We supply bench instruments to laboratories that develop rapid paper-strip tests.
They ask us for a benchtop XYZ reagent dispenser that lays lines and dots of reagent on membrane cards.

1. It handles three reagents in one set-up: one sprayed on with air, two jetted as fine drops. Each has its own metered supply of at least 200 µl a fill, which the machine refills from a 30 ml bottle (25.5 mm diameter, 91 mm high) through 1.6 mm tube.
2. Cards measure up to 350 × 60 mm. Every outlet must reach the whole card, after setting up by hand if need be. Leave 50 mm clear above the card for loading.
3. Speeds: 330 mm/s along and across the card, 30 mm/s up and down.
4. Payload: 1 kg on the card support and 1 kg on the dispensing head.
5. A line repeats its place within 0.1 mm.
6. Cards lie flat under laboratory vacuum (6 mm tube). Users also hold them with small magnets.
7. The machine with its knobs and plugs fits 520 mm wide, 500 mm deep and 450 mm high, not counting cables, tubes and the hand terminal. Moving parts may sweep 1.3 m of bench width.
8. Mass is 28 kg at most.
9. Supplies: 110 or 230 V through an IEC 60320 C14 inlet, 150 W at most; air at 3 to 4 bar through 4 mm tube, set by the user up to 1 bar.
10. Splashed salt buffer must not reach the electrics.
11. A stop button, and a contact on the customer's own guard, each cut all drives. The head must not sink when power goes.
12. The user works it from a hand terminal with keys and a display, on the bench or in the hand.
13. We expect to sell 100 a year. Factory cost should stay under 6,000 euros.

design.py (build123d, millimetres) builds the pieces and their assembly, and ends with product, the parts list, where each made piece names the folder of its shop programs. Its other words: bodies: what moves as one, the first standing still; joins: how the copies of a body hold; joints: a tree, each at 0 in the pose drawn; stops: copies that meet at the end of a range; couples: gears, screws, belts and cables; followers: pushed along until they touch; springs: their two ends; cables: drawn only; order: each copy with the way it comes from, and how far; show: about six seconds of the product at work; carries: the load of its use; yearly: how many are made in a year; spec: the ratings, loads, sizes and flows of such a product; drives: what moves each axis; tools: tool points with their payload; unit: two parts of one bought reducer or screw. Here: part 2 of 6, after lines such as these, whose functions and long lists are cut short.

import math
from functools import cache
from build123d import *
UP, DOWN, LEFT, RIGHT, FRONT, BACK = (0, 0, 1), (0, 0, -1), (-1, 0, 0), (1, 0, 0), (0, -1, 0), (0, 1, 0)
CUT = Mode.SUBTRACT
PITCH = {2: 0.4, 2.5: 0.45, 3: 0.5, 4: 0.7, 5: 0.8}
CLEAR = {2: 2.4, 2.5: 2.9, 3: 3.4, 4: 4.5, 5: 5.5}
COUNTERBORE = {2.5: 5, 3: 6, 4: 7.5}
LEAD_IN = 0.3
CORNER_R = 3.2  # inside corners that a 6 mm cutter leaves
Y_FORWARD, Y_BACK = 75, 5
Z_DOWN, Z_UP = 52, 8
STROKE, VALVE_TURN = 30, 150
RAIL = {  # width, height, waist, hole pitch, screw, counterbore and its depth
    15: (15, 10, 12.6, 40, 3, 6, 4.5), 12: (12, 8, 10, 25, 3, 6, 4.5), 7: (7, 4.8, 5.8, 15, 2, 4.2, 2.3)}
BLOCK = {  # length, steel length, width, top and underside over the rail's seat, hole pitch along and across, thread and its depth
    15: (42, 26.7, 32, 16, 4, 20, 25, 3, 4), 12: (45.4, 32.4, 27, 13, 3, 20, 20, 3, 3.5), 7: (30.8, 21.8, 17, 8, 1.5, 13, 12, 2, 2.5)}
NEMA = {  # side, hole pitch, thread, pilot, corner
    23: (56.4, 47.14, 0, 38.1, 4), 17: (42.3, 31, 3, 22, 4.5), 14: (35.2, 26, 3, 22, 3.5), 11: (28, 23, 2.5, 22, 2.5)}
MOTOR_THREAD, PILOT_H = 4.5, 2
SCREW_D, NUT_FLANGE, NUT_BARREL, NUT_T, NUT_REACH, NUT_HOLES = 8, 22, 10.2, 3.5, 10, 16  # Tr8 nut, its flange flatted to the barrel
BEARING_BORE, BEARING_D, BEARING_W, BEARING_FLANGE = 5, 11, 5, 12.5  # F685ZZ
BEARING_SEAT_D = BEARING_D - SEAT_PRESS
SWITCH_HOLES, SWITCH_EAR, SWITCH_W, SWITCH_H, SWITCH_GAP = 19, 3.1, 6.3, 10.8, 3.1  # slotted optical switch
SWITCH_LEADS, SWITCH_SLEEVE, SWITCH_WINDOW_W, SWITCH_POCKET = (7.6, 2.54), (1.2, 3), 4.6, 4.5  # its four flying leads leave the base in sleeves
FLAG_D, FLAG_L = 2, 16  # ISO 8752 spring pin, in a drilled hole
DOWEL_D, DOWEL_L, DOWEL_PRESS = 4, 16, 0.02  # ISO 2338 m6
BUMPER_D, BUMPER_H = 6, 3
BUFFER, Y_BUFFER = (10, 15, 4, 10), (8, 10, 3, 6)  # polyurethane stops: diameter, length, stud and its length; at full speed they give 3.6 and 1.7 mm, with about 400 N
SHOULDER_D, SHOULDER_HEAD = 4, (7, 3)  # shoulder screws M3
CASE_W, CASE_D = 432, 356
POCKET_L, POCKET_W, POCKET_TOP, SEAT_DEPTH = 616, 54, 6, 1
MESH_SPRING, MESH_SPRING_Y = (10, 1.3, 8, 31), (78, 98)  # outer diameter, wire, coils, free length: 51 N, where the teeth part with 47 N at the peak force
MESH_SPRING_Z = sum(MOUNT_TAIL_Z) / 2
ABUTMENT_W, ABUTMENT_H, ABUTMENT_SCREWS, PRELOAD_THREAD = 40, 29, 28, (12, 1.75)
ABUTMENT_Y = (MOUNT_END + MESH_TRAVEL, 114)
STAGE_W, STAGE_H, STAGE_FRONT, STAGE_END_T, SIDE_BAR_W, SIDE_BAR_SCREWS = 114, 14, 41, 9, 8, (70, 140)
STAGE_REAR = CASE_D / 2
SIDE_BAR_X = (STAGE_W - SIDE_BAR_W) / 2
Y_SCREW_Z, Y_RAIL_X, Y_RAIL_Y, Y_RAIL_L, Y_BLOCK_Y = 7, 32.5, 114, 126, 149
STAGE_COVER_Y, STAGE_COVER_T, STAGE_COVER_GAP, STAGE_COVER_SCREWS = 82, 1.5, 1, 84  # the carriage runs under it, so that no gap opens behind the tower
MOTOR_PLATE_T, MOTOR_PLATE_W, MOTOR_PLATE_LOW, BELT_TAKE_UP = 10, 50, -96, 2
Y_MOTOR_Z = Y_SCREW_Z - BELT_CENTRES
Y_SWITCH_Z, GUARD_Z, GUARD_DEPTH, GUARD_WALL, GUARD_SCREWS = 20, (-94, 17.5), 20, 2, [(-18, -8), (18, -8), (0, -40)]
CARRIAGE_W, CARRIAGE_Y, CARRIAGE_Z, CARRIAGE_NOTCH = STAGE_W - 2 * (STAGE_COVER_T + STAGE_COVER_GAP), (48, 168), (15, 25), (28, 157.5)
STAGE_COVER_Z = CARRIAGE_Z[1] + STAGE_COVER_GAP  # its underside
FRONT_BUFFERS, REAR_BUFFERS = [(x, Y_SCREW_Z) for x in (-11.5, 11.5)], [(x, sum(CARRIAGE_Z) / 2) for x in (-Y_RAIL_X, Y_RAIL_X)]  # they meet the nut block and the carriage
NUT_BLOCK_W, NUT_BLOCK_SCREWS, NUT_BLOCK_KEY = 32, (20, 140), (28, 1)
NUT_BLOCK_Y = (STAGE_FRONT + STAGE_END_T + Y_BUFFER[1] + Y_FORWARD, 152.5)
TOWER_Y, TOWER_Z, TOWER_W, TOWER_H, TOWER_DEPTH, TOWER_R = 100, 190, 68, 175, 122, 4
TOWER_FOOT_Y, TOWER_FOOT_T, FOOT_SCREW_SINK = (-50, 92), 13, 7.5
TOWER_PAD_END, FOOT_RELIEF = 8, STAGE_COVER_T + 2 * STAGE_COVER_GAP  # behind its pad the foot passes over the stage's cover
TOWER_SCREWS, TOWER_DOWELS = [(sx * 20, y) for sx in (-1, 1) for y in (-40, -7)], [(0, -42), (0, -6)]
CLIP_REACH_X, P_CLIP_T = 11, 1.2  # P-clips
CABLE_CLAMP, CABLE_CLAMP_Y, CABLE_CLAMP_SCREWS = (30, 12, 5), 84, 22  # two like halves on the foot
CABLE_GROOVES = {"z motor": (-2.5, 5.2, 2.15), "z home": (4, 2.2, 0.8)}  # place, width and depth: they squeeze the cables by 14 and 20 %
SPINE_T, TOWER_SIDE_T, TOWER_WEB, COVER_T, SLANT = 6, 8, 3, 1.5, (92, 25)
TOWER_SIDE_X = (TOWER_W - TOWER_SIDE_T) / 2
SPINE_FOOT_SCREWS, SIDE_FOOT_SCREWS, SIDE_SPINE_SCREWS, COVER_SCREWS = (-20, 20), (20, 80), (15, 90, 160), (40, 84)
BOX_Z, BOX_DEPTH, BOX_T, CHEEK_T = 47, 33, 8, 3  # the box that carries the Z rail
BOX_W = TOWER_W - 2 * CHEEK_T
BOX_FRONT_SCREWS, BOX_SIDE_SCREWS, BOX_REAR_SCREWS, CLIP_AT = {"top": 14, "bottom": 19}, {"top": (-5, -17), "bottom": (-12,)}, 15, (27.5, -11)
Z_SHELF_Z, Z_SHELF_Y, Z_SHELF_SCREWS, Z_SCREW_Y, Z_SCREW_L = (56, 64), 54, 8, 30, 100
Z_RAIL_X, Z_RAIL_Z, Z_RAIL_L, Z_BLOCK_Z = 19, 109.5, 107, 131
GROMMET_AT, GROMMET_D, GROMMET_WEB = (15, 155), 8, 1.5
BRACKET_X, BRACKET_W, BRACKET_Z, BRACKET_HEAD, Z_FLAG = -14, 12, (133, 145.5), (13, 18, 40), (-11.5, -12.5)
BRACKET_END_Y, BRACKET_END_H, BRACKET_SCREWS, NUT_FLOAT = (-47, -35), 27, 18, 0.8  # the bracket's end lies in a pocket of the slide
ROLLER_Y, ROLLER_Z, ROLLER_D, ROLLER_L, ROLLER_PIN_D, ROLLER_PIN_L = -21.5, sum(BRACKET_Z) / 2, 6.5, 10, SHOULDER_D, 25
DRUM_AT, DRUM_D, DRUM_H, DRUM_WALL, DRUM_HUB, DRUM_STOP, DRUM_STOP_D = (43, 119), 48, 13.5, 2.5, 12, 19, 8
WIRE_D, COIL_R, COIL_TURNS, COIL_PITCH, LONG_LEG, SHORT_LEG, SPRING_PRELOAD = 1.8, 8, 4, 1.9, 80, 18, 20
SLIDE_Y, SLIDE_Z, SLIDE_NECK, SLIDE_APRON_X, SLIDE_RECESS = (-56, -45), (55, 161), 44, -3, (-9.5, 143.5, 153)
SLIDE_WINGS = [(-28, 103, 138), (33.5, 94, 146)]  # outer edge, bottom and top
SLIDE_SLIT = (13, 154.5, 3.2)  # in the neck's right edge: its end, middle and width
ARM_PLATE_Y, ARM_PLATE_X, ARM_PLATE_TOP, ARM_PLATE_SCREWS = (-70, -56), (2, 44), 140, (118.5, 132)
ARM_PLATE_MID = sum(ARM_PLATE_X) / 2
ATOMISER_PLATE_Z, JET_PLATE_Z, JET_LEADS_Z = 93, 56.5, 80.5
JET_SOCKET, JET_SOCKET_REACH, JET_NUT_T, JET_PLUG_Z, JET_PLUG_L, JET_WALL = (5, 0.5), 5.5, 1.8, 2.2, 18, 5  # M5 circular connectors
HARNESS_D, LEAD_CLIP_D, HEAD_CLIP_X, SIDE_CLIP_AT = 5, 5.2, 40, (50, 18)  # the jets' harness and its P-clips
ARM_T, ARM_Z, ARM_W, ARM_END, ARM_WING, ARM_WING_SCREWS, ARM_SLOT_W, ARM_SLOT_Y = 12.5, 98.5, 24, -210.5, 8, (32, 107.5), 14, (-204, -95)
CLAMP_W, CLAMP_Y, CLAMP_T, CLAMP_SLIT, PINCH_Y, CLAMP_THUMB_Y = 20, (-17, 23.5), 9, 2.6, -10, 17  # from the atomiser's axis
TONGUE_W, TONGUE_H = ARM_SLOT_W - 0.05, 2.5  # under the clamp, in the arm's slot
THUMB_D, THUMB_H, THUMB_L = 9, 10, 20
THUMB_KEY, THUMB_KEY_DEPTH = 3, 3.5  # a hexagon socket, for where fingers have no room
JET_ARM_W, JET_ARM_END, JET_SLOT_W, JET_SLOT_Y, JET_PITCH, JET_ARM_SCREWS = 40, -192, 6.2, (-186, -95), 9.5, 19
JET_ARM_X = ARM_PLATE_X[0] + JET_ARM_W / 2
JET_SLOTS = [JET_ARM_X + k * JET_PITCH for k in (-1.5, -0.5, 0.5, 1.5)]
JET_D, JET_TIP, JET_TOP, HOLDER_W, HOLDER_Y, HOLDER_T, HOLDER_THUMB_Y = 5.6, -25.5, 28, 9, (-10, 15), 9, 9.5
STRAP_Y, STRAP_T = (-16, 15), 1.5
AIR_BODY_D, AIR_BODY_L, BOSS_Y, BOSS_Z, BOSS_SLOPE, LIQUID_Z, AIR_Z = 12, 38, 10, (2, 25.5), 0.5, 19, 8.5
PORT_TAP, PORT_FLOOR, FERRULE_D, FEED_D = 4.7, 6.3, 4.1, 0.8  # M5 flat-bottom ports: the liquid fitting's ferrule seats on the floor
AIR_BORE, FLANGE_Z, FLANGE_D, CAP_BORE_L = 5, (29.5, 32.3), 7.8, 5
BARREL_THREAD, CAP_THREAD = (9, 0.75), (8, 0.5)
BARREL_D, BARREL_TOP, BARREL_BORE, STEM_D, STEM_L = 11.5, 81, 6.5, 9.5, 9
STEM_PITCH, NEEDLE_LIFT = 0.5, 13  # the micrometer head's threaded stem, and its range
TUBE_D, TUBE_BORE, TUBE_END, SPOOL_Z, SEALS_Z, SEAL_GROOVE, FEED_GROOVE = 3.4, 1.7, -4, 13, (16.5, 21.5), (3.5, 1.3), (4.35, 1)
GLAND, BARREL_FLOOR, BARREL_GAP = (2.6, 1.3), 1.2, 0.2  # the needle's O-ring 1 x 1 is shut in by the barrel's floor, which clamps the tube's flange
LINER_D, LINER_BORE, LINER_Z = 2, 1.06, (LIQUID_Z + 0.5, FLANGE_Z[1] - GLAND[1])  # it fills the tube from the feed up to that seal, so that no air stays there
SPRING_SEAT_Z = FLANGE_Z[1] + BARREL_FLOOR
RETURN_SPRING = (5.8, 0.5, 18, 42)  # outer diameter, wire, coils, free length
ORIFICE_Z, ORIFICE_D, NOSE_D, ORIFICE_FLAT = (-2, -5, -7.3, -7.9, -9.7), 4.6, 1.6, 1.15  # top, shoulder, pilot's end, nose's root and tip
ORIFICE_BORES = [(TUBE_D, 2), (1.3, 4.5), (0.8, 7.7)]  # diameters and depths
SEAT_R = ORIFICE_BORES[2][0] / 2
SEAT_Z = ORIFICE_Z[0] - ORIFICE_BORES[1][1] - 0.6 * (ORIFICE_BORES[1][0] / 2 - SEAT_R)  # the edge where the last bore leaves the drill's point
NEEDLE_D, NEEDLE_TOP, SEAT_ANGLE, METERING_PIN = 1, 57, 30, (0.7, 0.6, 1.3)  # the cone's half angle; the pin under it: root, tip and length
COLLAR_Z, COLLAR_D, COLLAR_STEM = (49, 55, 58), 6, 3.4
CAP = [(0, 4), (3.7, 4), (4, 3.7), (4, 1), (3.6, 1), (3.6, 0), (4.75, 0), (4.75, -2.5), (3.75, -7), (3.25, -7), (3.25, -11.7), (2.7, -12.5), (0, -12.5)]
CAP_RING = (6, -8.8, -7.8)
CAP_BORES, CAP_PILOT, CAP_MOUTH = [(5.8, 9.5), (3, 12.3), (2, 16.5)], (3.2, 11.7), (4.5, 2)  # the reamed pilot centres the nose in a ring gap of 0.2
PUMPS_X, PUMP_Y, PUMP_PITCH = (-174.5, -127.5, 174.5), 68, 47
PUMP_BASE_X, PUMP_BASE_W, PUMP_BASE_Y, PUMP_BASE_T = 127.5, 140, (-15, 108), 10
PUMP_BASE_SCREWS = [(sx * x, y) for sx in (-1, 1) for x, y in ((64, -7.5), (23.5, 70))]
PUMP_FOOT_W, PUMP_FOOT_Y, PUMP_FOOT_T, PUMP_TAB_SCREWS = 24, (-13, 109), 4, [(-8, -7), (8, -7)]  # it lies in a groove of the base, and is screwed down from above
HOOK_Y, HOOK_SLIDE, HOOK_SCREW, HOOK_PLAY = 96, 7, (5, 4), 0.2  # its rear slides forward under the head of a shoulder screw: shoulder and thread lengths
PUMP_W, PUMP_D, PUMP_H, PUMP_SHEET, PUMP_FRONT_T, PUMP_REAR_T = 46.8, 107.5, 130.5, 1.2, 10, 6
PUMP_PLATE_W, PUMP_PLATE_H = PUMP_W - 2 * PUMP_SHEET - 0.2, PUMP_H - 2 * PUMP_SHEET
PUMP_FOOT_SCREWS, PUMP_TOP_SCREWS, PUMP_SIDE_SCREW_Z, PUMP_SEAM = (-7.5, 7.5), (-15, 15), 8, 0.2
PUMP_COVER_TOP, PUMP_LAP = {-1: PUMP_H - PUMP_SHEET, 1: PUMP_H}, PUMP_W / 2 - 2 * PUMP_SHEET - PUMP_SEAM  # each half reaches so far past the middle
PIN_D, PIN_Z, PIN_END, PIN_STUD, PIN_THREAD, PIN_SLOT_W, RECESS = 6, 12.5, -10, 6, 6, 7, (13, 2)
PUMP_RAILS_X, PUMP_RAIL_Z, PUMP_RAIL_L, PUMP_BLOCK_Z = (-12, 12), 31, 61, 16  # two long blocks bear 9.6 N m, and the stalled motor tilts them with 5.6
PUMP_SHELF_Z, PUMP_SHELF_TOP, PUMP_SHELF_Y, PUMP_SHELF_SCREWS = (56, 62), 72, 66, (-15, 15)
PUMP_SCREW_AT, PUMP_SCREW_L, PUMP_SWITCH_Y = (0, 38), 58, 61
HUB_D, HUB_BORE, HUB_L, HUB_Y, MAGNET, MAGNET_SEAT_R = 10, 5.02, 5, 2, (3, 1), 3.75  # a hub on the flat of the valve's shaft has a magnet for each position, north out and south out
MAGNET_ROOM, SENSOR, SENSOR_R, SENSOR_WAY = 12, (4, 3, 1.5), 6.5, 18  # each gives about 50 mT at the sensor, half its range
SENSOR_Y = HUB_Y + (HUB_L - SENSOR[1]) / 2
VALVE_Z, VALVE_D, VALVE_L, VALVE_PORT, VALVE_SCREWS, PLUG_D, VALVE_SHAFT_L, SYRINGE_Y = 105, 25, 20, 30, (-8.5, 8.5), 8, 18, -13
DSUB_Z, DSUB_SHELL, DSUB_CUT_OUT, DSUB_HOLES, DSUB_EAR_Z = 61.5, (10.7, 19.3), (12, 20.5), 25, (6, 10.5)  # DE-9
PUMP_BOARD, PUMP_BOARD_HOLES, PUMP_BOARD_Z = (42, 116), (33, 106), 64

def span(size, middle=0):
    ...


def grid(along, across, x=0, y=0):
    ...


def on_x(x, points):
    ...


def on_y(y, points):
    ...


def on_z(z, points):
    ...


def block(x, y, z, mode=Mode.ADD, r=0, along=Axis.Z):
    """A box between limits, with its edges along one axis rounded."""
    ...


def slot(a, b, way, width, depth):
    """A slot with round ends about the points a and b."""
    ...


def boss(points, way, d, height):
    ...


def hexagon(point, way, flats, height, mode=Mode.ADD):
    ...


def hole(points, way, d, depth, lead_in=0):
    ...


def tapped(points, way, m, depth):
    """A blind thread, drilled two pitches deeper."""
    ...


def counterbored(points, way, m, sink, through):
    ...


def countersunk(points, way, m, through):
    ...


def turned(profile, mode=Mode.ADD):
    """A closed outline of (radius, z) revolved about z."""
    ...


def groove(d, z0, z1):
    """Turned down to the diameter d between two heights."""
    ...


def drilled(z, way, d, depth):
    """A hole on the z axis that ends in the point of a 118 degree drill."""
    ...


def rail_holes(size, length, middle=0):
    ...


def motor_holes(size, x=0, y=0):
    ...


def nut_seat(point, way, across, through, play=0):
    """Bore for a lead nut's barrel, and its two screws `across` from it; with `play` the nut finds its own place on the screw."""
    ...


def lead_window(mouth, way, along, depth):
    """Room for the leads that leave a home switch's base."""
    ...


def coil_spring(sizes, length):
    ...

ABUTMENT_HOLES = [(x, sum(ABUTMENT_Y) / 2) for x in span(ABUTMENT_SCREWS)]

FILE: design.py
def make_abutment():  # it bridges the rail, ends the mount's travel and carries the screw that loads the spring
    with BuildPart() as abutment:
        block(span(ABUTMENT_W), ABUTMENT_Y, (-ABUTMENT_H, 0))
        block(span(RAIL[12][0] + 4), (0, 2 * ABUTMENT_Y[1]), (-RAIL[12][1] - 1, 10), CUT, CORNER_R, Axis.Y)
        hole([(0, ABUTMENT_Y[1], MESH_SPRING_Z)], BACK, PRELOAD_THREAD[0], ABUTMENT_Y[1] - ABUTMENT_Y[0])
        counterbored(on_z(-ABUTMENT_H, ABUTMENT_HOLES), DOWN, 4, 4.2, ABUTMENT_H)
    return abutment.part


def make_mesh_spring():
    return coil_spring(MESH_SPRING, MESH_SPRING_Y[1] - MESH_SPRING_Y[0])


# ======== Y stage
STAGE_END_SCREWS = [(sx * SIDE_BAR_X, STAGE_H / 2) for sx in (-1, 1)]
Y_SWITCH_SCREWS = [(x, Y_SWITCH_Z) for x in span(SWITCH_HOLES)]
Y_BLOCK_SCREWS = [p for sx in (-1, 1) for p in grid(BLOCK[15][6], BLOCK[15][5], sx * Y_RAIL_X, Y_BLOCK_Y)]
NUT_BLOCK_TOP_SCREWS = [(x, NUT_BLOCK_SCREWS[1]) for x in span(NUT_BLOCK_SCREWS[0])]
Y_NUT_SCREWS = [(x, Y_SCREW_Z) for x in span(NUT_HOLES)]
STAGE_COVER_HOLES = [(x, STAGE_REAR + MOTOR_PLATE_T / 2) for x in span(STAGE_COVER_SCREWS)]
STAGE_COVER_NOTCH = (TOWER_W + 2 * STAGE_COVER_GAP, TOWER_Y + TOWER_PAD_END + Y_BACK + 3)  # round the tower's pad; the foot roofs it over the whole stroke


def make_stage_side():
    with BuildPart() as bar:
        block(span(SIDE_BAR_W), (STAGE_FRONT + STAGE_END_T, STAGE_REAR), (0, STAGE_H))
        counterbored([(0, y, STAGE_H) for y in SIDE_BAR_SCREWS], UP, 3, 4, STAGE_H)
        tapped([(0, STAGE_FRONT + STAGE_END_T, STAGE_H / 2)], FRONT, 3, 7.5)
        tapped([(0, STAGE_REAR, STAGE_H / 2)], BACK, 3, 7.5)
    return bar.part


def make_stage_front():
    with BuildPart() as plate:
        block(span(STAGE_W), (0, STAGE_END_T), (0, STAGE_H))
        counterbored(on_y(0, STAGE_END_SCREWS), FRONT, 3, 3.2, STAGE_END_T)
        hole([(0, STAGE_END_T, Y_SCREW_Z)], BACK, BEARING_SEAT_D, BEARING_W, LEAD_IN)  # floating bearing
        tapped(on_y(STAGE_END_T, FRONT_BUFFERS), BACK, Y_BUFFER[2], Y_BUFFER[3] + 0.8)
    return plate.part


def make_motor_plate():
    shoulder = STAGE_H - 2
    with BuildPart() as plate:
        with BuildSketch(Plane.XZ) as outline:
            with Locations((0, (MOTOR_PLATE_LOW + STAGE_H) / 2)):
                RectangleRounded(MOTOR_PLATE_W, STAGE_H - MOTOR_PLATE_LOW, 3)
            with Locations((0, STAGE_COVER_Z / 2)):  # it closes the cover's rear end
                Rectangle(STAGE_W - 2 * STAGE_COVER_T - 0.4, STAGE_COVER_Z)
            Rectangle(STAGE_W, shoulder, align=(Align.CENTER, Align.MIN))
            fillet([v for v in outline.vertices() if abs(v.X) < STAGE_W / 2 - 1 and abs(v.Y - shoulder) < 1], 1.6)
            fillet(outline.vertices().group_by(Axis.Y)[-1], STAGE_COVER_T + 0.5)
            fillet([v for v in outline.vertices() if abs(v.X) < MOTOR_PLATE_W and abs(v.Y) < 1], 5.5)
        extrude(amount=-MOTOR_PLATE_T)
        rear = MOTOR_PLATE_T
        counterbored(on_y(rear, STAGE_END_SCREWS), BACK, 3, 4, rear)
        for y, way in ((0, FRONT), (rear, BACK)):  # fixed pair of bearings
            hole([(0, y, Y_SCREW_Z)], way, BEARING_SEAT_D, rear, LEAD_IN)
        hole(on_y(rear, Y_SWITCH_SCREWS + GUARD_SCREWS + REAR_BUFFERS), BACK, 3, rear)
        tapped([(x, y - STAGE_REAR, STAGE_COVER_Z) for x, y in STAGE_COVER_HOLES], UP, 3, 7.5)
        lead_window((0, rear, Y_SWITCH_Z), BACK, RIGHT, rear)
        for (x, z), width in [((0, Y_MOTOR_Z), NEMA[17][3] + 0.1)] + [(p, CLEAR[3]) for p in motor_holes(17, 0, Y_MOTOR_Z)]:  # NEMA 17, slotted to tighten the belt
            slot((x, rear, z - BELT_TAKE_UP / 2), (x, rear, z + BELT_TAKE_UP / 2), BACK, width, rear)
    return plate.part


def make_belt_guard():
    with BuildPart() as guard:
        block(span(MOTOR_PLATE_W), (0, GUARD_DEPTH + GUARD_WALL), GUARD_Z, r=4, along=Axis.Y)
        fillet(guard.edges().group_by(Axis.Y)[-1], 1.5)
        block(span(MOTOR_PLATE_W - 2 * GUARD_WALL), (0, GUARD_DEPTH), (GUARD_Z[0] + 1.2, GUARD_Z[1] - 1.5), CUT, 2, Axis.Y)
        boss(on_y(0, GUARD_SCREWS), BACK, 9, GUARD_DEPTH)
        hole(on_y(GUARD_DEPTH + GUARD_WALL, GUARD_SCREWS), BACK, 6.4, GUARD_DEPTH - 2)
        hole(on_y(0, GUARD_SCREWS), FRONT, 3.6, GUARD_DEPTH)
    return guard.part


def make_nut_block():  # keyed into the carriage, for it meets the front buffers
    (front, rear), top = NUT_BLOCK_Y, CARRIAGE_Z[0] + NUT_BLOCK_KEY[1]
    with BuildPart() as nut_block:
        block(span(NUT_BLOCK_W), NUT_BLOCK_Y, (0.6, top))
        chamfer(nut_block.edges().filter_by(Axis.Y).group_by(Axis.Z)[-1], (NUT_BLOCK_W - NUT_BLOCK_KEY[0]) / 2)
        hole([(0, rear, Y_SCREW_Z)], BACK, NUT_BARREL + 0.1, rear - front, LEAD_IN)
        tapped(on_y(rear, Y_NUT_SCREWS), BACK, 3, 7.5)
        tapped(on_z(top, NUT_BLOCK_TOP_SCREWS), UP, 3, 8)
    return nut_block.part


def make_stage_cover():
    top, width = STAGE_COVER_Z + STAGE_COVER_T, STAGE_COVER_NOTCH[0]
    with BuildPart() as cover:
        block(span(STAGE_W), (STAGE_COVER_Y, STAGE_REAR + MOTOR_PLATE_T), (STAGE_H, top))
        fillet(cover.edges().filter_by(Axis.Y).group_by(Axis.Z)[-1], 2 * STAGE_COVER_T)
        block(span(STAGE_W - 2 * STAGE_COVER_T), (0, CASE_D), (0, STAGE_COVER_Z), CUT, STAGE_COVER_T, Axis.Y)
        block(span(width), (0, STAGE_COVER_NOTCH[1]), (STAGE_H, top), CUT, STAGE_COVER_GAP)
        hole(on_z(top, STAGE_COVER_HOLES), UP, CLEAR[3], STAGE_COVER_T)
    return cover.part


def make_carriage():
    top, thick = CARRIAGE_Z[1], CARRIAGE_Z[1] - CARRIAGE_Z[0]
    with BuildPart() as carriage:
        block(span(CARRIAGE_W), CARRIAGE_Y, CARRIAGE_Z)
        for x, _ in REAR_BUFFERS:
            block(span(Y_BUFFER[0] + 2 * CORNER_R, x), (STAGE_REAR - Y_BUFFER[1] - Y_BACK, STAGE_REAR), CARRIAGE_Z, CUT, CORNER_R)
        block(span(NUT_BLOCK_W + 1.5), span(NUT_BLOCK_Y[1] - NUT_BLOCK_Y[0] + 0.05, sum(NUT_BLOCK_Y) / 2), (0, CARRIAGE_Z[0] + NUT_BLOCK_KEY[1]), CUT, 1.6)
        block(span(CARRIAGE_NOTCH[0]), (CARRIAGE_NOTCH[1], STAGE_REAR), CARRIAGE_Z, CUT, CORNER_R)  # it passes the home switch and its screws while the buffers give
        hole([(0, CARRIAGE_NOTCH[1], Y_SWITCH_Z)], BACK, FLAG_D, 6)
        counterbored(on_z(top, Y_BLOCK_SCREWS), UP, 3, 5.5, thick)
        counterbored(on_z(top, NUT_BLOCK_TOP_SCREWS), UP, 3, 4, thick)
        hole([(x, TOWER_Y + y, top) for x, y in TOWER_SCREWS], UP, 4, thick)
        hole([(x, TOWER_Y + y, top) for x, y in TOWER_DOWELS], UP, DOWEL_D - DOWEL_PRESS, thick, LEAD_IN)
    return carriage.part


# ======== Tower
FOOT_SCREWS = [(x, SPINE_T / 2) for x in SPINE_FOOT_SCREWS] + [(sx * TOWER_SIDE_X, y) for sx in (-1, 1) for y in SIDE_FOOT_SCREWS]
SPINE_SIDE_SCREWS = [(sx * TOWER_SIDE_X, z) for sx in (-1, 1) for z in SIDE_SPINE_SCREWS]
BOX_LEVEL = {"top": TOWER_H - BOX_T / 2, "bottom": BOX_Z + BOX_T / 2}
SPINE_BOX_SCREWS = [(sx * BOX_REAR_SCREWS, z) for sx in (-1, 1) for z in BOX_LEVEL.values()]
SPINE_SHELF_SCREWS = [(sx * Z_SHELF_SCREWS, sum(Z_SHELF_Z) / 2) for sx in (-1, 1)]
FACE_SCREWS = [(sx * BOX_FRONT_SCREWS[end], z) for sx in (-1, 1) for end, z in BOX_LEVEL.items()]
CHEEK_SCREWS = [(y, z) for end, z in BOX_LEVEL.items() for y in BOX_SIDE_SCREWS[end]]
TOWER_COVER_SCREWS = [(sx * TOWER_SIDE_X, z) for sx in (-1, 1) for z in COVER_SCREWS]
Z_SWITCH_SCREWS = [(x, Z_FLAG[1]) for x in span(SWITCH_HOLES, Z_FLAG[0])]
Z_LEAD_X = Z_FLAG[0] + 2
Z_SLOT = (BRACKET_Z[0] - Z_DOWN - BUMPER_H, BRACKET_Z[1] + Z_UP + BUMPER_H)
Z_BLOCK_SCREWS = grid(*BLOCK[12][5:7], Z_RAIL_X, Z_BLOCK_Z)
BRACKET_END_SCREWS = [(BRACKET_X, z) for z in span(BRACKET_SCREWS, ROLLER_Z)]
DRUM_STOP_AT = (DRUM_AT[0] + DRUM_STOP, DRUM_AT[1])
CABLE_CLAMP_HOLES = [(x, CABLE_CLAMP_Y) for x in span(CABLE_CLAMP_SCREWS)]


def make_tower_foot():
    with BuildPart() as foot:
        block(span(TOWER_W), TOWER_FOOT_Y, (-TOWER_FOOT_T, 0))
        block(span(TOWER_W), (TOWER_PAD_END, TOWER_FOOT_Y[1]), (-TOWER_FOOT_T, FOOT_RELIEF - TOWER_FOOT_T), CUT)
        counterbored(on_z(0, TOWER_SCREWS), UP, 4, 4.5, TOWER_FOOT_T)
        counterbored(on_z(-TOWER_FOOT_T, FOOT_SCREWS), DOWN, 3, FOOT_SCREW_SINK, TOWER_FOOT_T)
        hole(on_z(-TOWER_FOOT_T, TOWER_DOWELS), DOWN, DOWEL_D + 0.03, TOWER_FOOT_T, LEAD_IN)
        hole(on_z(0, CABLE_CLAMP_HOLES), UP, 3, TOWER_FOOT_T)
    return foot.part


def make_cable_clamp():  # one half; z = 0 is the face on which the two meet
    length, width, thick = CABLE_CLAMP
    with BuildPart() as half:
        block(span(length), span(width), (-thick, 0), r=2)
        for x, wide, deep in CABLE_GROOVES.values():
            block(span(wide, x), span(width), (-deep, 0), CUT)
        hole([(x, 0, 0) for x in span(CABLE_CLAMP_SCREWS)], UP, CLEAR[3], thick)
    return half.part


def make_spine():
    with BuildPart() as spine:
        block(span(TOWER_W), (0, SPINE_T), (0, TOWER_H))
        block(span(BRACKET_W + 4, BRACKET_X), (0, SPINE_T), Z_SLOT, CUT, CORNER_R, Axis.Y)
        hole(on_y(0, [GROMMET_AT]), FRONT, GROMMET_D, SPINE_T)  # the home switch's lead
        for y, way in ((0, FRONT), (SPINE_T, BACK)):
            hole(on_y(y, [GROMMET_AT]), way, GROMMET_D + 5, (SPINE_T - GROMMET_WEB) / 2)
        counterbored(on_y(0, SPINE_SIDE_SCREWS + SPINE_SHELF_SCREWS), FRONT, 3, 3.2, SPINE_T)
        counterbored(on_y(SPINE_T, SPINE_BOX_SCREWS), BACK, 3, 3.2, SPINE_T)
        tapped([(x, SPINE_T / 2, 0) for x in SPINE_FOOT_SCREWS], DOWN, 3, 7.5)
    return spine.part


def tower_side(out):
    """The outer face is x = 0; `out` is -1 for the left side, which carries the drum."""
    rear, top, mid, inner = TOWER_DEPTH - COVER_T, TOWER_H - COVER_T, -out * TOWER_SIDE_T / 2, -out * TOWER_SIDE_T
    with BuildPart() as side:
        with BuildSketch(Plane.YZ) as outline:
            Polygon((SPINE_T, 0), (SLANT[0], 0), (rear, SLANT[1]), (rear, top), (SPINE_T, top), align=None)
            fillet(outline.vertices().sort_by(lambda v: v.X + v.Y)[-1], TOWER_R - COVER_T + 0.5)
        extrude(amount=inner)
        for z in ((28, DRUM_AT[1] - 8), (DRUM_AT[1] + 8, top - 8)):  # lightening pockets
            block((inner, -out * TOWER_WEB), (SPINE_T + 12, rear - 12), z, CUT, 5.5, Axis.X)
        tapped([(mid, y, 0) for y in SIDE_FOOT_SCREWS], DOWN, 3, 7.5)
        tapped([(mid, SPINE_T, z) for z in SIDE_SPINE_SCREWS], FRONT, 3, 6.5)
        tapped([(mid, rear, z) for z in COVER_SCREWS], BACK, 3, 6)
        if out < 0:
            hole(on_x(0, [DRUM_AT]), LEFT, 5, TOWER_SIDE_T)
            hole(on_x(0, [DRUM_STOP_AT]), LEFT, 4, TOWER_SIDE_T)
        else:
            hole(on_x(0, [SIDE_CLIP_AT]), RIGHT, 3, TOWER_SIDE_T)
    return side.part


def make_tower_left():
    return tower_side(-1)


def make_tower_right():
    return tower_side(1)


def make_tower_cover():
    with BuildPart() as cover:
        block(span(TOWER_W), (SPINE_T + 0.2, TOWER_DEPTH), (SLANT[1], TOWER_H))
        block(span(TOWER_W), (0, TOWER_DEPTH - COVER_T), (0, TOWER_H - COVER_T), CUT)
        for y, z, r in ((TOWER_DEPTH, TOWER_H, TOWER_R), (TOWER_DEPTH - COVER_T, TOWER_H - COVER_T, TOWER_R - COVER_T)):
            fillet(cover.edges().sort_by_distance((0, y, z))[0], r)
        hole(on_y(TOWER_DEPTH, TOWER_COVER_SCREWS), BACK, CLEAR[3], COVER_T)
    return cover.part


def box_end(end):
    z, front = BOX_LEVEL[end], BOX_T - BOX_DEPTH
    with BuildPart() as plate:
        block(span(BOX_W), (front, 0), span(BOX_T, z))
        tapped([(sx * BOX_REAR_SCREWS, 0, z) for sx in (-1, 1)], BACK, 3, 6.2)
        tapped([(sx * BOX_FRONT_SCREWS[end], front, z) for sx in (-1, 1)], FRONT, 3, 6.2)
        for x, way in zip(span(BOX_W), (LEFT, RIGHT)):
            tapped([(x, y, z) for y in BOX_SIDE_SCREWS[end]], way, 3, 6)
        if end == "top":
            hole(on_z(TOWER_H, Z_SWITCH_SCREWS + [(sx * CLIP_AT[0], CLIP_AT[1]) for sx in (-1, 1)]), UP, 3, BOX_T)
            under = TOWER_H - BOX_T  # the home switch's leads lie in a pocket, and come out behind it
            lead_window((*Z_FLAG, under), DOWN, RIGHT, SWITCH_POCKET)
            slot((Z_LEAD_X, Z_FLAG[1], under), (Z_LEAD_X, -SWITCH_WINDOW_W, under), DOWN, SWITCH_WINDOW_W, SWITCH_POCKET)
    return plate.part


def make_box_top():
    return box_end("top")


def make_box_bottom():
    return box_end("bottom")


def make_box_face():
    with BuildPart() as face:
        block(span(BOX_W), (-BOX_DEPTH, BOX_T - BOX_DEPTH), (BOX_Z, TOWER_H))
        block(span(RAIL[12][0] + 0.1, Z_RAIL_X), (-BOX_DEPTH, SEAT_DEPTH - BOX_DEPTH), (0, Z_RAIL_Z + Z_RAIL_L / 2 + CORNER_R), CUT, CORNER_R, Axis.Y)
        block(span(BRACKET_W + 4, BRACKET_X), (-BOX_DEPTH, 0), Z_SLOT, CUT, CORNER_R, Axis.Y)
        counterbored(on_y(-BOX_DEPTH, FACE_SCREWS), FRONT, 3, 3.2, BOX_T)
        hole([(Z_RAIL_X, -BOX_DEPTH, z) for z in rail_holes(12, Z_RAIL_L, Z_RAIL_Z)], FRONT, 3, BOX_T)
    return face.part


def cheek(slotted):
    with BuildPart() as plate:
        block((0, CHEEK_T), (-BOX_DEPTH, 0), (BOX_Z, TOWER_H))
        hole(on_x(0, CHEEK_SCREWS), LEFT, CLEAR[3], CHEEK_T)
        if slotted:
            slot((0, ROLLER_Y, ROLLER_Z - Z_DOWN - 6), (0, ROLLER_Y, ROLLER_Z + Z_UP + 4), LEFT, ROLLER_PIN_D + 1, CHEEK_T)
    return plate.part


def make_left_cheek():
    return cheek(True)


def make_right_cheek():
    return cheek(False)

def make_z_shelf():  # NEMA 17 face
    thick = Z_SHELF_Z[1] - Z_SHELF_Z[0]
    with BuildPart() as shelf:
        block(span(TOWER_W - 2 * TOWER_SIDE_T - 4), (SPINE_T, Z_SHELF_Y), Z_SHELF_Z)
        hole([(0, Z_SCREW_Y, Z_SHELF_Z[0])], DOWN, NEMA[17][3] + 0.1, thick, LEAD_IN)
        hole(on_z(Z_SHELF_Z[0], motor_holes(17, 0, Z_SCREW_Y)), DOWN, CLEAR[3], thick)
        tapped([(x, SPINE_T, z) for x, z in SPINE_SHELF_SCREWS], FRONT, 3, 6.5)
    return shelf.part


def make_z_bracket():
    left, right = span(BRACKET_W, BRACKET_X)
    side, front, rear = BRACKET_HEAD
    with BuildPart() as bracket:
        with BuildSketch(Plane.XY.offset(BRACKET_Z[0])) as outline:
            Polygon((left, BRACKET_END_Y[0]), (right, BRACKET_END_Y[0]), (right, front), (side, front), (side, rear), (left, rear), align=None)
            fillet(outline.vertices().sort_by_distance((right, front, 0))[0], 5.5)
        extrude(amount=BRACKET_Z[1] - BRACKET_Z[0])
        block((left, right), BRACKET_END_Y, span(BRACKET_END_H, ROLLER_Z))
        nut_seat((0, Z_SCREW_Y, BRACKET_Z[0]), DOWN, RIGHT, BRACKET_Z[1] - BRACKET_Z[0], NUT_FLOAT)
        hole(on_y(BRACKET_END_Y[0], BRACKET_END_SCREWS), FRONT, 4, BRACKET_END_Y[1] - BRACKET_END_Y[0])
        tapped([(left, ROLLER_Y, ROLLER_Z)], LEFT, 3, 8.5)
        hole([(*Z_FLAG, BRACKET_Z[1])], UP, FLAG_D, 7)
    return bracket.part


def make_roller():
    with BuildPart() as roller:
        Cylinder(ROLLER_D / 2, ROLLER_L, align=(Align.CENTER, Align.CENTER, Align.MIN))
        chamfer(roller.edges().filter_by(GeomType.CIRCLE), LEAD_IN)
        hole([(0, 0, 0)], DOWN, ROLLER_PIN_D + 0.1, ROLLER_L)
    return roller.part


# The drum and its spring are drawn as seen from the left: x toward the front, y up, z out from the tower's side.
ROLLER_OFFSET = (DRUM_AT[0] - ROLLER_Y, ROLLER_Z - DRUM_AT[1])
LONG_LEG_ANGLE = math.degrees(math.atan2(ROLLER_OFFSET[1], ROLLER_OFFSET[0]) - math.asin((COIL_R + (ROLLER_D + WIRE_D) / 2) / math.hypot(*ROLLER_OFFSET)))
LONG_LEG_REACH = math.sqrt(math.hypot(*ROLLER_OFFSET) ** 2 - (COIL_R + (ROLLER_D + WIRE_D) / 2) ** 2)  # to where the roller bears
SHORT_LEG_ANGLE = math.degrees(math.asin((COIL_R + (DRUM_STOP_D + WIRE_D) / 2) / DRUM_STOP))
COIL_ANGLE = 360 * COIL_TURNS + SHORT_LEG_ANGLE - LONG_LEG_ANGLE
COIL_Z = (WIRE_D / 2 + 0.3, WIRE_D / 2 + 0.3 + COIL_PITCH * COIL_ANGLE / 360)


def spring_leg(angle, z, length):
    """Where a leg leaves the coil, and its tip."""
    root = Vector(0, COIL_R, z).rotate(Axis.Z, angle)
    return root, root + Vector(length, 0, 0).rotate(Axis.Z, angle)


def make_drum():
    room = DRUM_H - DRUM_WALL
    with BuildPart() as drum:
        boss([(0, 0, 0)], UP, DRUM_D, DRUM_H)
        with BuildSketch() as hollow:
            Circle(DRUM_D / 2 - 2)
            with Locations((-DRUM_STOP, 0)):  # the short leg bears on this post, and the second screw clamps through it
                Circle(DRUM_STOP_D / 2, mode=CUT)
            fillet([v for v in hollow.vertices() if v.X < 0 and abs(v.Y) > 1], 1.6)
        extrude(amount=room, mode=CUT)
        block((0, DRUM_D), (-12, 15), (0, room), CUT)  # the long leg swings in this window
        boss([(0, 0, 0)], UP, DRUM_HUB, room)
        hole([(0, 0, DRUM_H)], UP, CLEAR[5], DRUM_H)
        hole([(-DRUM_STOP, 0, DRUM_H)], UP, CLEAR[4], DRUM_H)
    return drum.part


def make_balance_spring():
    legs = [spring_leg(SHORT_LEG_ANGLE, COIL_Z[0], -SHORT_LEG), spring_leg(LONG_LEG_ANGLE, COIL_Z[1], LONG_LEG)]
    with BuildPart() as spring:
        with BuildSketch(Plane.XZ):  # the close coils are drawn as a ring
            with Locations((COIL_R, sum(COIL_Z) / 2)):
                SlotCenterToCenter(COIL_Z[1] - COIL_Z[0], WIRE_D + 0.04, rotation=90)
        revolve(axis=Axis.Z)
        for root, tip in legs:
            boss([root], tip - root, WIRE_D, (tip - root).length)
    return spring.part


# ======== Head
def arm_plate_screws(side):
    return [(side * ARM_PLATE_MID, z) for z in ARM_PLATE_SCREWS]


ARM_ROOT_SCREWS = [(x, ARM_WING_SCREWS[1]) for x in span(ARM_WING_SCREWS[0], -ARM_PLATE_MID)]
JET_ARM_ROOT_SCREWS = [(x, JET_PLATE_Z + ARM_T / 2) for x in span(JET_ARM_SCREWS, JET_ARM_X)]
ARM_PLATE_T = ARM_PLATE_Y[1] - ARM_PLATE_Y[0]
HEAD_CLIP_AT = (HEAD_CLIP_X, ARM_PLATE_Y[1], JET_LEADS_Z + CLIP_REACH_X)


def make_z_slide():
    thick, (left, right), (recess_x, *recess_z) = SLIDE_Y[1] - SLIDE_Y[0], span(SLIDE_NECK), SLIDE_RECESS
    (left_x, left_low, left_top), (right_x, right_low, right_top) = SLIDE_WINGS
    inside = [(SLIDE_APRON_X, right_low), (right, right_top), (left, left_top), (left, left_low)]
    with BuildPart() as slide:
        with BuildSketch(Plane.XZ.offset(-SLIDE_Y[1])) as outline:
            Polygon((left, SLIDE_Z[0]), (SLIDE_APRON_X, SLIDE_Z[0]), inside[0], (right_x, right_low), (right_x, right_top), inside[1], (right, SLIDE_Z[1]),
                    (left, SLIDE_Z[1]), inside[2], (left_x, left_top), (left_x, left_low), inside[3], align=None)
            fillet([outline.vertices().sort_by_distance((*corner, 0))[0] for corner in inside], CORNER_R)
        extrude(amount=thick)
        counterbored(on_y(SLIDE_Y[0], Z_BLOCK_SCREWS), FRONT, 3, 4, thick)
        block(span(BRACKET_W + 0.05, BRACKET_X), (BRACKET_END_Y[0], 0), span(BRACKET_END_H + 2 * CORNER_R, ROLLER_Z), CUT, CORNER_R, Axis.Y)
        block((left - 10, recess_x), (SLIDE_Y[0], SLIDE_Y[0] + 4.3), recess_z, CUT, 1.6, Axis.Y)
        slot((SLIDE_SLIT[0] + SLIDE_SLIT[2] / 2, SLIDE_Y[0], SLIDE_SLIT[1]), (SLIDE_NECK, SLIDE_Y[0], SLIDE_SLIT[1]), FRONT, SLIDE_SLIT[2], thick)
        counterbored(on_y(SLIDE_Y[0], BRACKET_END_SCREWS), FRONT, 4, 4.3, thick)
        hole(on_y(SLIDE_Y[0], arm_plate_screws(-1) + arm_plate_screws(1)), FRONT, 3, thick)
    return slide.part


def make_atomiser_plate():
    with BuildPart() as plate:
        block([-x for x in ARM_PLATE_X], ARM_PLATE_Y, (ATOMISER_PLATE_Z, ARM_PLATE_TOP))
        counterbored(on_y(ARM_PLATE_Y[0], arm_plate_screws(-1)), FRONT, 3, 3.2, ARM_PLATE_T)
        counterbored(on_y(ARM_PLATE_Y[1], ARM_ROOT_SCREWS), BACK, 3, 4, ARM_PLATE_T)
    return plate.part


def make_jet_plate():
    with BuildPart() as plate:
        block(ARM_PLATE_X, ARM_PLATE_Y, (JET_PLATE_Z, ARM_PLATE_TOP))
        counterbored(on_y(ARM_PLATE_Y[0], arm_plate_screws(1)), FRONT, 3, 3.2, ARM_PLATE_T)
        counterbored(on_y(ARM_PLATE_Y[1], JET_ARM_ROOT_SCREWS), BACK, 3, 4, ARM_PLATE_T)
        slot((JET_SLOTS[0], ARM_PLATE_Y[1], JET_LEADS_Z), (ARM_PLATE_X[1] + 5, ARM_PLATE_Y[1], JET_LEADS_Z), BACK, 9, ARM_PLATE_T - JET_WALL)  # room for the sockets' wires
        hole([(x, ARM_PLATE_Y[0], JET_LEADS_Z) for x in JET_SLOTS], FRONT, JET_SOCKET[0] + 0.2, ARM_PLATE_T)
        tapped([HEAD_CLIP_AT], BACK, 3, 5.8)
    return plate.part


def make_atomiser_arm():
    root, z = ARM_PLATE_Y[0], (ARM_Z, ARM_Z + ARM_T)
    with BuildPart() as arm:
        block(span(ARM_W, -ARM_PLATE_MID), (ARM_END, root), z)
        fillet(arm.edges().filter_by(Axis.Z).group_by(Axis.Y)[0], 1.5)
        block([-x for x in ARM_PLATE_X], (root - ARM_WING, root), z)
        fillet([e for e in arm.edges().filter_by(Axis.Z).group_by(Axis.Y)[-2] if abs(e.center().X + ARM_PLATE_MID) < ARM_W / 2 + 1], 1.6)
        block(span(ARM_SLOT_W, -ARM_PLATE_MID), ARM_SLOT_Y, z, CUT, CORNER_R)
        hole(on_y(root, ARM_ROOT_SCREWS), BACK, 3, ARM_WING)
    return arm.part


def make_jet_arm():
    root, top = ARM_PLATE_Y[0], JET_PLATE_Z + ARM_T
    with BuildPart() as arm:
        block(span(JET_ARM_W, JET_ARM_X), (JET_ARM_END, root), (JET_PLATE_Z, top))
        fillet(arm.edges().filter_by(Axis.Z).group_by(Axis.Y)[0], 1.5)
        for x in JET_SLOTS:
            slot((x, JET_SLOT_Y[0] + JET_SLOT_W / 2, top), (x, JET_SLOT_Y[1], top), UP, JET_SLOT_W, ARM_T)
        tapped(on_y(root, JET_ARM_ROOT_SCREWS), BACK, 3, 7)
    return arm.part


def make_atomiser_clamp():
    with BuildPart() as clamp:
        block(span(CLAMP_W), CLAMP_Y, (0, CLAMP_T), r=1.5)
        block(span(TONGUE_W), CLAMP_Y, (-TONGUE_H, 0))
        hole([(0, 0, -TONGUE_H)], DOWN, BARREL_D, CLAMP_T + TONGUE_H, LEAD_IN)
        block(span(CLAMP_SLIT), (CLAMP_Y[0], 0), (-TONGUE_H, CLAMP_T), CUT)
        hole([(0, CLAMP_THUMB_Y, CLAMP_T)], UP, CLEAR[4], CLAMP_T + TONGUE_H)
        counterbored([(-CLAMP_W / 2, PINCH_Y, CLAMP_T / 2)], LEFT, 3, 3, CLAMP_W / 2)
        hole([(CLAMP_W / 2, PINCH_Y, CLAMP_T / 2)], RIGHT, 3, CLAMP_W / 2)
    return clamp.part


def make_slot_nut():
    with BuildPart() as nut:
        block(span(CLAMP_W), span(14), (-2.5, 0))
        block(span(ARM_SLOT_W - 0.3), span(14), (0, ARM_T - TONGUE_H - 1.5))
        hole([(0, 0, -2.5)], DOWN, 4, ARM_T + 1)
    return nut.part


def thumbscrew_profile(head_d, head_h, m, length, neck=(0, 0)):
    """(radius, z) of a knurled screw, with a relief under its shoulder; `neck`: diameter and length of a collar under the head."""
    r, core, z = head_d / 2, m / 2 - 0.65 * PITCH[m], neck[1]
    collar = [(neck[0] / 2, 0), (neck[0] / 2, z)] if z else []
    return [(0, -length), (core, -length), (m / 2, m / 2 - core - length), (m / 2, -1.5), (core, -1.5), (core, 0), *collar,
            (r, z), (r, z + head_h - 0.5), (r - 0.5, z + head_h), (0, z + head_h)]


THUMBSCREW, PLUNGER_SCREW = thumbscrew_profile(THUMB_D, THUMB_H, 4, THUMB_L), thumbscrew_profile(10, 6, 3, 11, (5, 4))


def make_thumbscrew():
    with BuildPart() as screw:
        turned(THUMBSCREW)
        drilled(THUMB_H, UP, THUMB_KEY, THUMB_KEY_DEPTH + 1)
        hexagon((0, 0, THUMB_H), DOWN, THUMB_KEY + 0.05, THUMB_KEY_DEPTH, CUT)
    return screw.part


def make_jet_holder():
    with BuildPart() as holder:
        block(span(HOLDER_W), HOLDER_Y, (0, HOLDER_T), r=1)
        hole([(0, 0, HOLDER_T)], UP, JET_D + 0.05, HOLDER_T, LEAD_IN)
        hole([(0, HOLDER_THUMB_Y, HOLDER_T)], UP, 4, HOLDER_T)
        hole([(0, HOLDER_Y[0], HOLDER_T / 2)], FRONT, 3, -HOLDER_Y[0])
    return holder.part


def make_jet_strap():  # it bridges the arm's slot under the thumbscrew
    with BuildPart() as strap:
        block(span(HOLDER_W), STRAP_Y, (-STRAP_T, 0), r=1)
        hole([(0, 0, 0)], UP, JET_D + 0.3, STRAP_T)
        hole([(0, HOLDER_THUMB_Y, 0)], UP, CLEAR[4], STRAP_T)
    return strap.part


# ======== Atomiser
BOSS_RISE = BOSS_SLOPE * AIR_BODY_D / 2
BOSS_COLLAR = [(AIR_BODY_D / 2, BOSS_Z[0]), (AIR_BODY_D, BOSS_Z[0] + BOSS_RISE), (AIR_BODY_D, BOSS_Z[1] - BOSS_RISE), (AIR_BODY_D / 2, BOSS_Z[1])]  # the boss is milled from it


def make_atomiser_body():
    with BuildPart() as body:
        turned([(0, BOSS_Z[0]), *BOSS_COLLAR, (0, BOSS_Z[1])])
        block(span(AIR_BODY_D), (0, BOSS_Y), BOSS_Z, Mode.INTERSECT)
        boss([(0, 0, 0)], UP, AIR_BODY_D, AIR_BODY_L)
        hole([(0, 0, FLANGE_Z[0])], UP, AIR_BORE, FLANGE_Z[0], LEAD_IN)
        hole([(0, 0, AIR_BODY_L)], UP, BARREL_THREAD[0], AIR_BODY_L - FLANGE_Z[0] - 1.5)
        hole([(0, 0, AIR_BODY_L)], UP, BARREL_THREAD[0] - BARREL_THREAD[1], AIR_BODY_L - FLANGE_Z[0])
        hole([(0, 0, 0)], DOWN, CAP_THREAD[0], CAP_BORE_L - 0.2)
        hole([(0, 0, 0)], DOWN, CAP_THREAD[0] - CAP_THREAD[1], CAP_BORE_L + 0.8)
        ports = [(0, BOSS_Y, z) for z in (AIR_Z, LIQUID_Z)]
        hole(ports, BACK, 5, PORT_TAP)
        hole(ports, BACK, 5 - PITCH[5], PORT_FLOOR)
        for port, d in zip(ports, (1.5, FEED_D)):
            hole([port], BACK, d, BOSS_Y)
    return body.part


THREAD_CORE = BARREL_THREAD[0] / 2 - 0.65 * BARREL_THREAD[1]
BARREL = [(0, FLANGE_Z[1]), (THREAD_CORE, FLANGE_Z[1]), (BARREL_THREAD[0] / 2, FLANGE_Z[1] + 0.5), (BARREL_THREAD[0] / 2, AIR_BODY_L - 1.5), (THREAD_CORE, AIR_BODY_L - 1.5),
          (THREAD_CORE, AIR_BODY_L + BARREL_GAP), (BARREL_D / 2 - 0.015, AIR_BODY_L + BARREL_GAP), (BARREL_D / 2 - 0.015, BARREL_TOP - LEAD_IN), (BARREL_D / 2 - LEAD_IN, BARREL_TOP), (0, BARREL_TOP)]


def make_atomiser_barrel():
    with BuildPart() as barrel:
        turned(BARREL)
        hole([(0, 0, BARREL_TOP)], UP, BARREL_BORE, BARREL_TOP - SPRING_SEAT_Z)
        hole([(0, 0, SPRING_SEAT_Z)], UP, NEEDLE_D + 0.2, BARREL_FLOOR)
        hole([(0, 0, BARREL_TOP)], UP, STEM_D, STEM_L + 2 * STEM_PITCH)
        hole([(0, 0, BARREL_TOP)], UP, STEM_D - STEM_PITCH, STEM_L + 4 * STEM_PITCH)
    return barrel.part


SPOOL_R = AIR_BORE / 2 - 0.025
LIQUID_TUBE = [(0, TUBE_END), (TUBE_D / 2 - 0.2, TUBE_END), (TUBE_D / 2 - 0.01, TUBE_END + 0.3), (TUBE_D / 2 - 0.01, SPOOL_Z - 0.8), (SPOOL_R, SPOOL_Z),
               (SPOOL_R, FLANGE_Z[0]), (FLANGE_D / 2, FLANGE_Z[0]), (FLANGE_D / 2, FLANGE_Z[1]), (0, FLANGE_Z[1])]
TUBE_GROOVES = [(SEAL_GROOVE[0], *span(SEAL_GROOVE[1], z)) for z in SEALS_Z] + [(FEED_GROOVE[0], *span(FEED_GROOVE[1], LIQUID_Z))]


def make_liquid_tube():
    with BuildPart() as tube:
        turned(LIQUID_TUBE)
        for d, z0, z1 in TUBE_GROOVES:
            groove(d, z0, z1)
        hole([(0, 0, FLANGE_Z[1])], UP, TUBE_BORE, FLANGE_Z[1] - TUBE_END)
        hole([(0, 0, FLANGE_Z[1])], UP, *GLAND)
        hole([(0, 0, FLANGE_Z[1])], UP, LINER_D, FLANGE_Z[1] - LINER_Z[0])
        hole([(0, -SPOOL_R, LIQUID_Z)], FRONT, FEED_D, SPOOL_R)  # it is fitted opposite the port, so that the flow sweeps the groove both ways round
    return tube.part


def make_needle_liner():
    with BuildPart() as liner:
        boss([(0, 0, LINER_Z[0])], UP, LINER_D, LINER_Z[1] - LINER_Z[0])
        hole([(0, 0, LINER_Z[1])], UP, LINER_BORE, LINER_Z[1] - LINER_Z[0])
    return liner.part


ORIFICE = [(0, ORIFICE_Z[0]), (ORIFICE_D / 2, ORIFICE_Z[0]), (ORIFICE_D / 2, ORIFICE_Z[1]), (CAP_PILOT[0] / 2 - 0.02, ORIFICE_Z[1]), (CAP_PILOT[0] / 2 - 0.02, ORIFICE_Z[2]),
           (NOSE_D / 2, ORIFICE_Z[3]), (NOSE_D / 2, ORIFICE_Z[4]), (0, ORIFICE_Z[4])]


def make_orifice():
    with BuildPart() as orifice:
        turned(ORIFICE)
        with Locations((0, 0, ORIFICE_Z[1])), PolarLocations(ORIFICE_FLAT, 3):  # the air passes the pilot along three flats
            Box(ORIFICE_D, ORIFICE_D, ORIFICE_Z[1] - ORIFICE_Z[4], align=(Align.MIN, Align.CENTER, Align.MAX), mode=CUT)
        hole([(0, 0, ORIFICE_Z[0])], UP, *ORIFICE_BORES[0])
        for d, depth in ORIFICE_BORES[1:]:
            drilled(ORIFICE_Z[0], UP, d, depth)
    return orifice.part


def make_air_cap():
    with BuildPart() as cap:
        turned(CAP)
        groove(*CAP_RING)
        hole([(0, 0, CAP[0][1])], UP, *CAP_PILOT)
        for d, depth in CAP_BORES:
            drilled(CAP[0][1], UP, d, depth)
        drilled(CAP[-1][1], DOWN, *CAP_MOUTH)
    return cap.part


# The cone is far too steep to lock, and lies on the seat with the thimble at zero; the fine pin under it meters the flow and clears the bore.
SEAT_CONE = [(d / 2, SEAT_Z + (d / 2 - SEAT_R) / math.tan(math.radians(SEAT_ANGLE))) for d in (METERING_PIN[0], NEEDLE_D)]
NEEDLE_Z = (SEAT_CONE[0][1] - METERING_PIN[2], NEEDLE_TOP)
NEEDLE_POINT = [(METERING_PIN[1] / 2, NEEDLE_Z[0]), *SEAT_CONE]


def make_needle():
    with BuildPart() as needle:
        turned([(0, NEEDLE_Z[0]), *NEEDLE_POINT, (NEEDLE_D / 2, NEEDLE_Z[1]), (0, NEEDLE_Z[1])])
    return needle.part


COLLAR = [(0, COLLAR_Z[0]), (COLLAR_STEM / 2 - LEAD_IN, COLLAR_Z[0]), (COLLAR_STEM / 2, COLLAR_Z[0] + LEAD_IN), (COLLAR_STEM / 2, COLLAR_Z[1]),
          (COLLAR_D / 2, COLLAR_Z[1]), (COLLAR_D / 2, COLLAR_Z[2]), (0, COLLAR_Z[2])]


def make_needle_collar():
    with BuildPart() as collar:
        turned(COLLAR)
        drilled(COLLAR_Z[0], DOWN, NEEDLE_D + 0.05, NEEDLE_TOP - COLLAR_Z[0])  # the needle bottoms in it, which fixes its length
    return collar.part


def make_return_spring():
    return coil_spring(RETURN_SPRING, COLLAR_Z[1] - SPRING_SEAT_Z)


# ======== Syringe pump
PUMP_PLATES_Y = (PUMP_FRONT_T / 2, PUMP_D - PUMP_REAR_T / 2)
PUMP_FEET = [(x, y) for x in PUMP_FOOT_SCREWS for y in PUMP_PLATES_Y]
PUMP_LID_SCREWS = [(x, y) for x in PUMP_TOP_SCREWS for y in PUMP_PLATES_Y]
PUMP_SHELF_FRONT_SCREWS = [(x, (PUMP_SHELF_Z[1] + PUMP_SHELF_TOP) / 2) for x in PUMP_SHELF_SCREWS]
PUMP_SWITCH_SCREWS = [(x, PUMP_SWITCH_Y) for x in span(SWITCH_HOLES, PUMP_SCREW_AT[0])]
PUMP_BLOCK_SCREWS = [p for x in PUMP_RAILS_X for p in grid(BLOCK[7][6], BLOCK[7][5], x, PUMP_BLOCK_Z)]
PUMP_BOARD_SCREWS = grid(*PUMP_BOARD_HOLES, 0, PUMP_BOARD_Z)
DSUB_SCREWS = [(0, z) for z in span(DSUB_HOLES, DSUB_Z)]


def make_pump_base():  # three places
    with BuildPart() as base:
        block(span(PUMP_BASE_W), PUMP_BASE_Y, (-PUMP_BASE_T, 0))
        countersunk(on_z(0, PUMP_BASE_SCREWS), UP, 4, PUMP_BASE_T)
        for place in (-PUMP_PITCH, 0, PUMP_PITCH):
            block(span(PUMP_FOOT_W + 0.3, place), (PUMP_FOOT_Y[0], PUMP_FOOT_Y[1] + 10), (-PUMP_FOOT_T, 0), CUT, CORNER_R)
            hole([(place + x, y, 0) for x, y in PUMP_TAB_SCREWS], UP, 3, PUMP_BASE_T)
            hole([(place, HOOK_Y, 0)], UP, COUNTERBORE[3], HOOK_SCREW[0] - HOOK_PLAY)
            hole([(place, HOOK_Y, 0)], UP, 3, PUMP_BASE_T)
    return base.part


def make_pump_foot():
    with BuildPart() as foot:
        block(span(PUMP_FOOT_W), PUMP_FOOT_Y, (-PUMP_FOOT_T, 0))
        fillet(foot.edges().filter_by(Axis.Z).group_by(Axis.Y)[0], CORNER_R + 0.3)
        countersunk(on_z(-PUMP_FOOT_T, PUMP_FEET), DOWN, 3, PUMP_FOOT_T)
        hole(on_z(0, PUMP_TAB_SCREWS), UP, CLEAR[3], PUMP_FOOT_T)
        slot((0, HOOK_Y - HOOK_SLIDE, 0), (0, HOOK_Y + 0.5, 0), UP, SHOULDER_D + 0.4, PUMP_FOOT_T)  # a keyhole
        hole([(0, HOOK_Y - HOOK_SLIDE, 0)], UP, SHOULDER_HEAD[0] + 1, PUMP_FOOT_T)
    return foot.part


def pump_plate(y):
    """A plate that stands on the base and fills the cover."""
    with BuildPart() as plate:
        block(span(PUMP_PLATE_W), y, (0, PUMP_PLATE_H))
        fillet(plate.edges().filter_by(Axis.Y).group_by(Axis.Z)[-1], PUMP_SHEET + 0.4)
        tapped([(x, sum(y) / 2, 0) for x in PUMP_FOOT_SCREWS], DOWN, 3, 7)
        tapped([(x, sum(y) / 2, PUMP_PLATE_H) for x in PUMP_TOP_SCREWS], UP, 3, 6.6)
    return plate.part


def make_pump_front():
    rear = PUMP_FRONT_T
    with BuildPart() as front:
        add(pump_plate((0, rear)))
        ends = (PIN_Z - PIN_D / 2, PIN_Z + STROKE + PIN_D / 2)
        slot((0, 0, ends[0] + PIN_SLOT_W / 2), (0, 0, ends[1] - PIN_SLOT_W / 2), FRONT, PIN_SLOT_W, rear)
        block(span(RECESS[0]), (0, RECESS[1]), (ends[0] - 1, ends[1] + 2), CUT, 2.1, Axis.Y)
        tapped([(x, rear, z) for x in PUMP_RAILS_X for z in rail_holes(7, PUMP_RAIL_L, PUMP_RAIL_Z)], BACK, 2, 4.3)
        counterbored(on_y(0, PUMP_SHELF_FRONT_SCREWS), FRONT, 3, 4, rear)
        hole([(0, rear, VALVE_Z)], BACK, NEMA[11][3] + 0.1, PILOT_H + 0.2, LEAD_IN)  # NEMA 11 pilot
        hole([(0, rear, VALVE_Z)], BACK, 6.5, rear)
        hole([(0, rear, VALVE_Z)], BACK, MAGNET_ROOM, rear - HUB_Y + 0.5)  # room for the magnets' hub, the sensor and the lead
        slot((0, rear, VALVE_Z), (0, rear, VALVE_Z + SENSOR_WAY), BACK, SENSOR[0] + 0.2, rear - SENSOR_Y)
        counterbored(on_y(0, motor_holes(11, 0, VALVE_Z)), FRONT, 2.5, 3.5, rear)
        hole([(x, 0, VALVE_Z) for x in VALVE_SCREWS], FRONT, 3, rear)
        for x, way in zip(span(PUMP_PLATE_W), (LEFT, RIGHT)):
            tapped([(x, rear / 2, PUMP_SIDE_SCREW_Z)], way, 3, 5.8)
    return front.part


def make_pump_rear():
    with BuildPart() as rear:
        add(pump_plate((PUMP_D - PUMP_REAR_T, PUMP_D)))
        block(span(DSUB_CUT_OUT[0]), (0, PUMP_D), span(DSUB_CUT_OUT[1], DSUB_Z), CUT, 2.1, Axis.Y)
        hole(on_y(PUMP_D, DSUB_SCREWS + PUMP_BOARD_SCREWS), BACK, 3, PUMP_REAR_T)
    return rear.part


def pump_cover(side):  # two halves that lap over the whole top, as the brake can't close so deep a U
    top = PUMP_COVER_TOP[side]
    with BuildPart() as cover:
        block((-side * PUMP_LAP, side * PUMP_W / 2), (0, PUMP_D), (PUMP_SEAM, top))
        fillet(cover.edges().sort_by_distance((side * PUMP_W / 2, PUMP_D / 2, top))[0], 2 * PUMP_SHEET)
        block(span(PUMP_W - 2 * PUMP_SHEET), (0, PUMP_D), (-10, top - PUMP_SHEET), CUT, PUMP_SHEET, Axis.Y)
        hole(on_z(top, PUMP_LID_SCREWS), UP, CLEAR[3], PUMP_SHEET)
        hole([(side * PUMP_W / 2, PUMP_PLATES_Y[0], PUMP_SIDE_SCREW_Z)], (side, 0, 0), CLEAR[3], PUMP_SHEET)
    return cover.part


def make_left_pump_cover():
    return pump_cover(-1)


def make_right_pump_cover():
    return pump_cover(1)
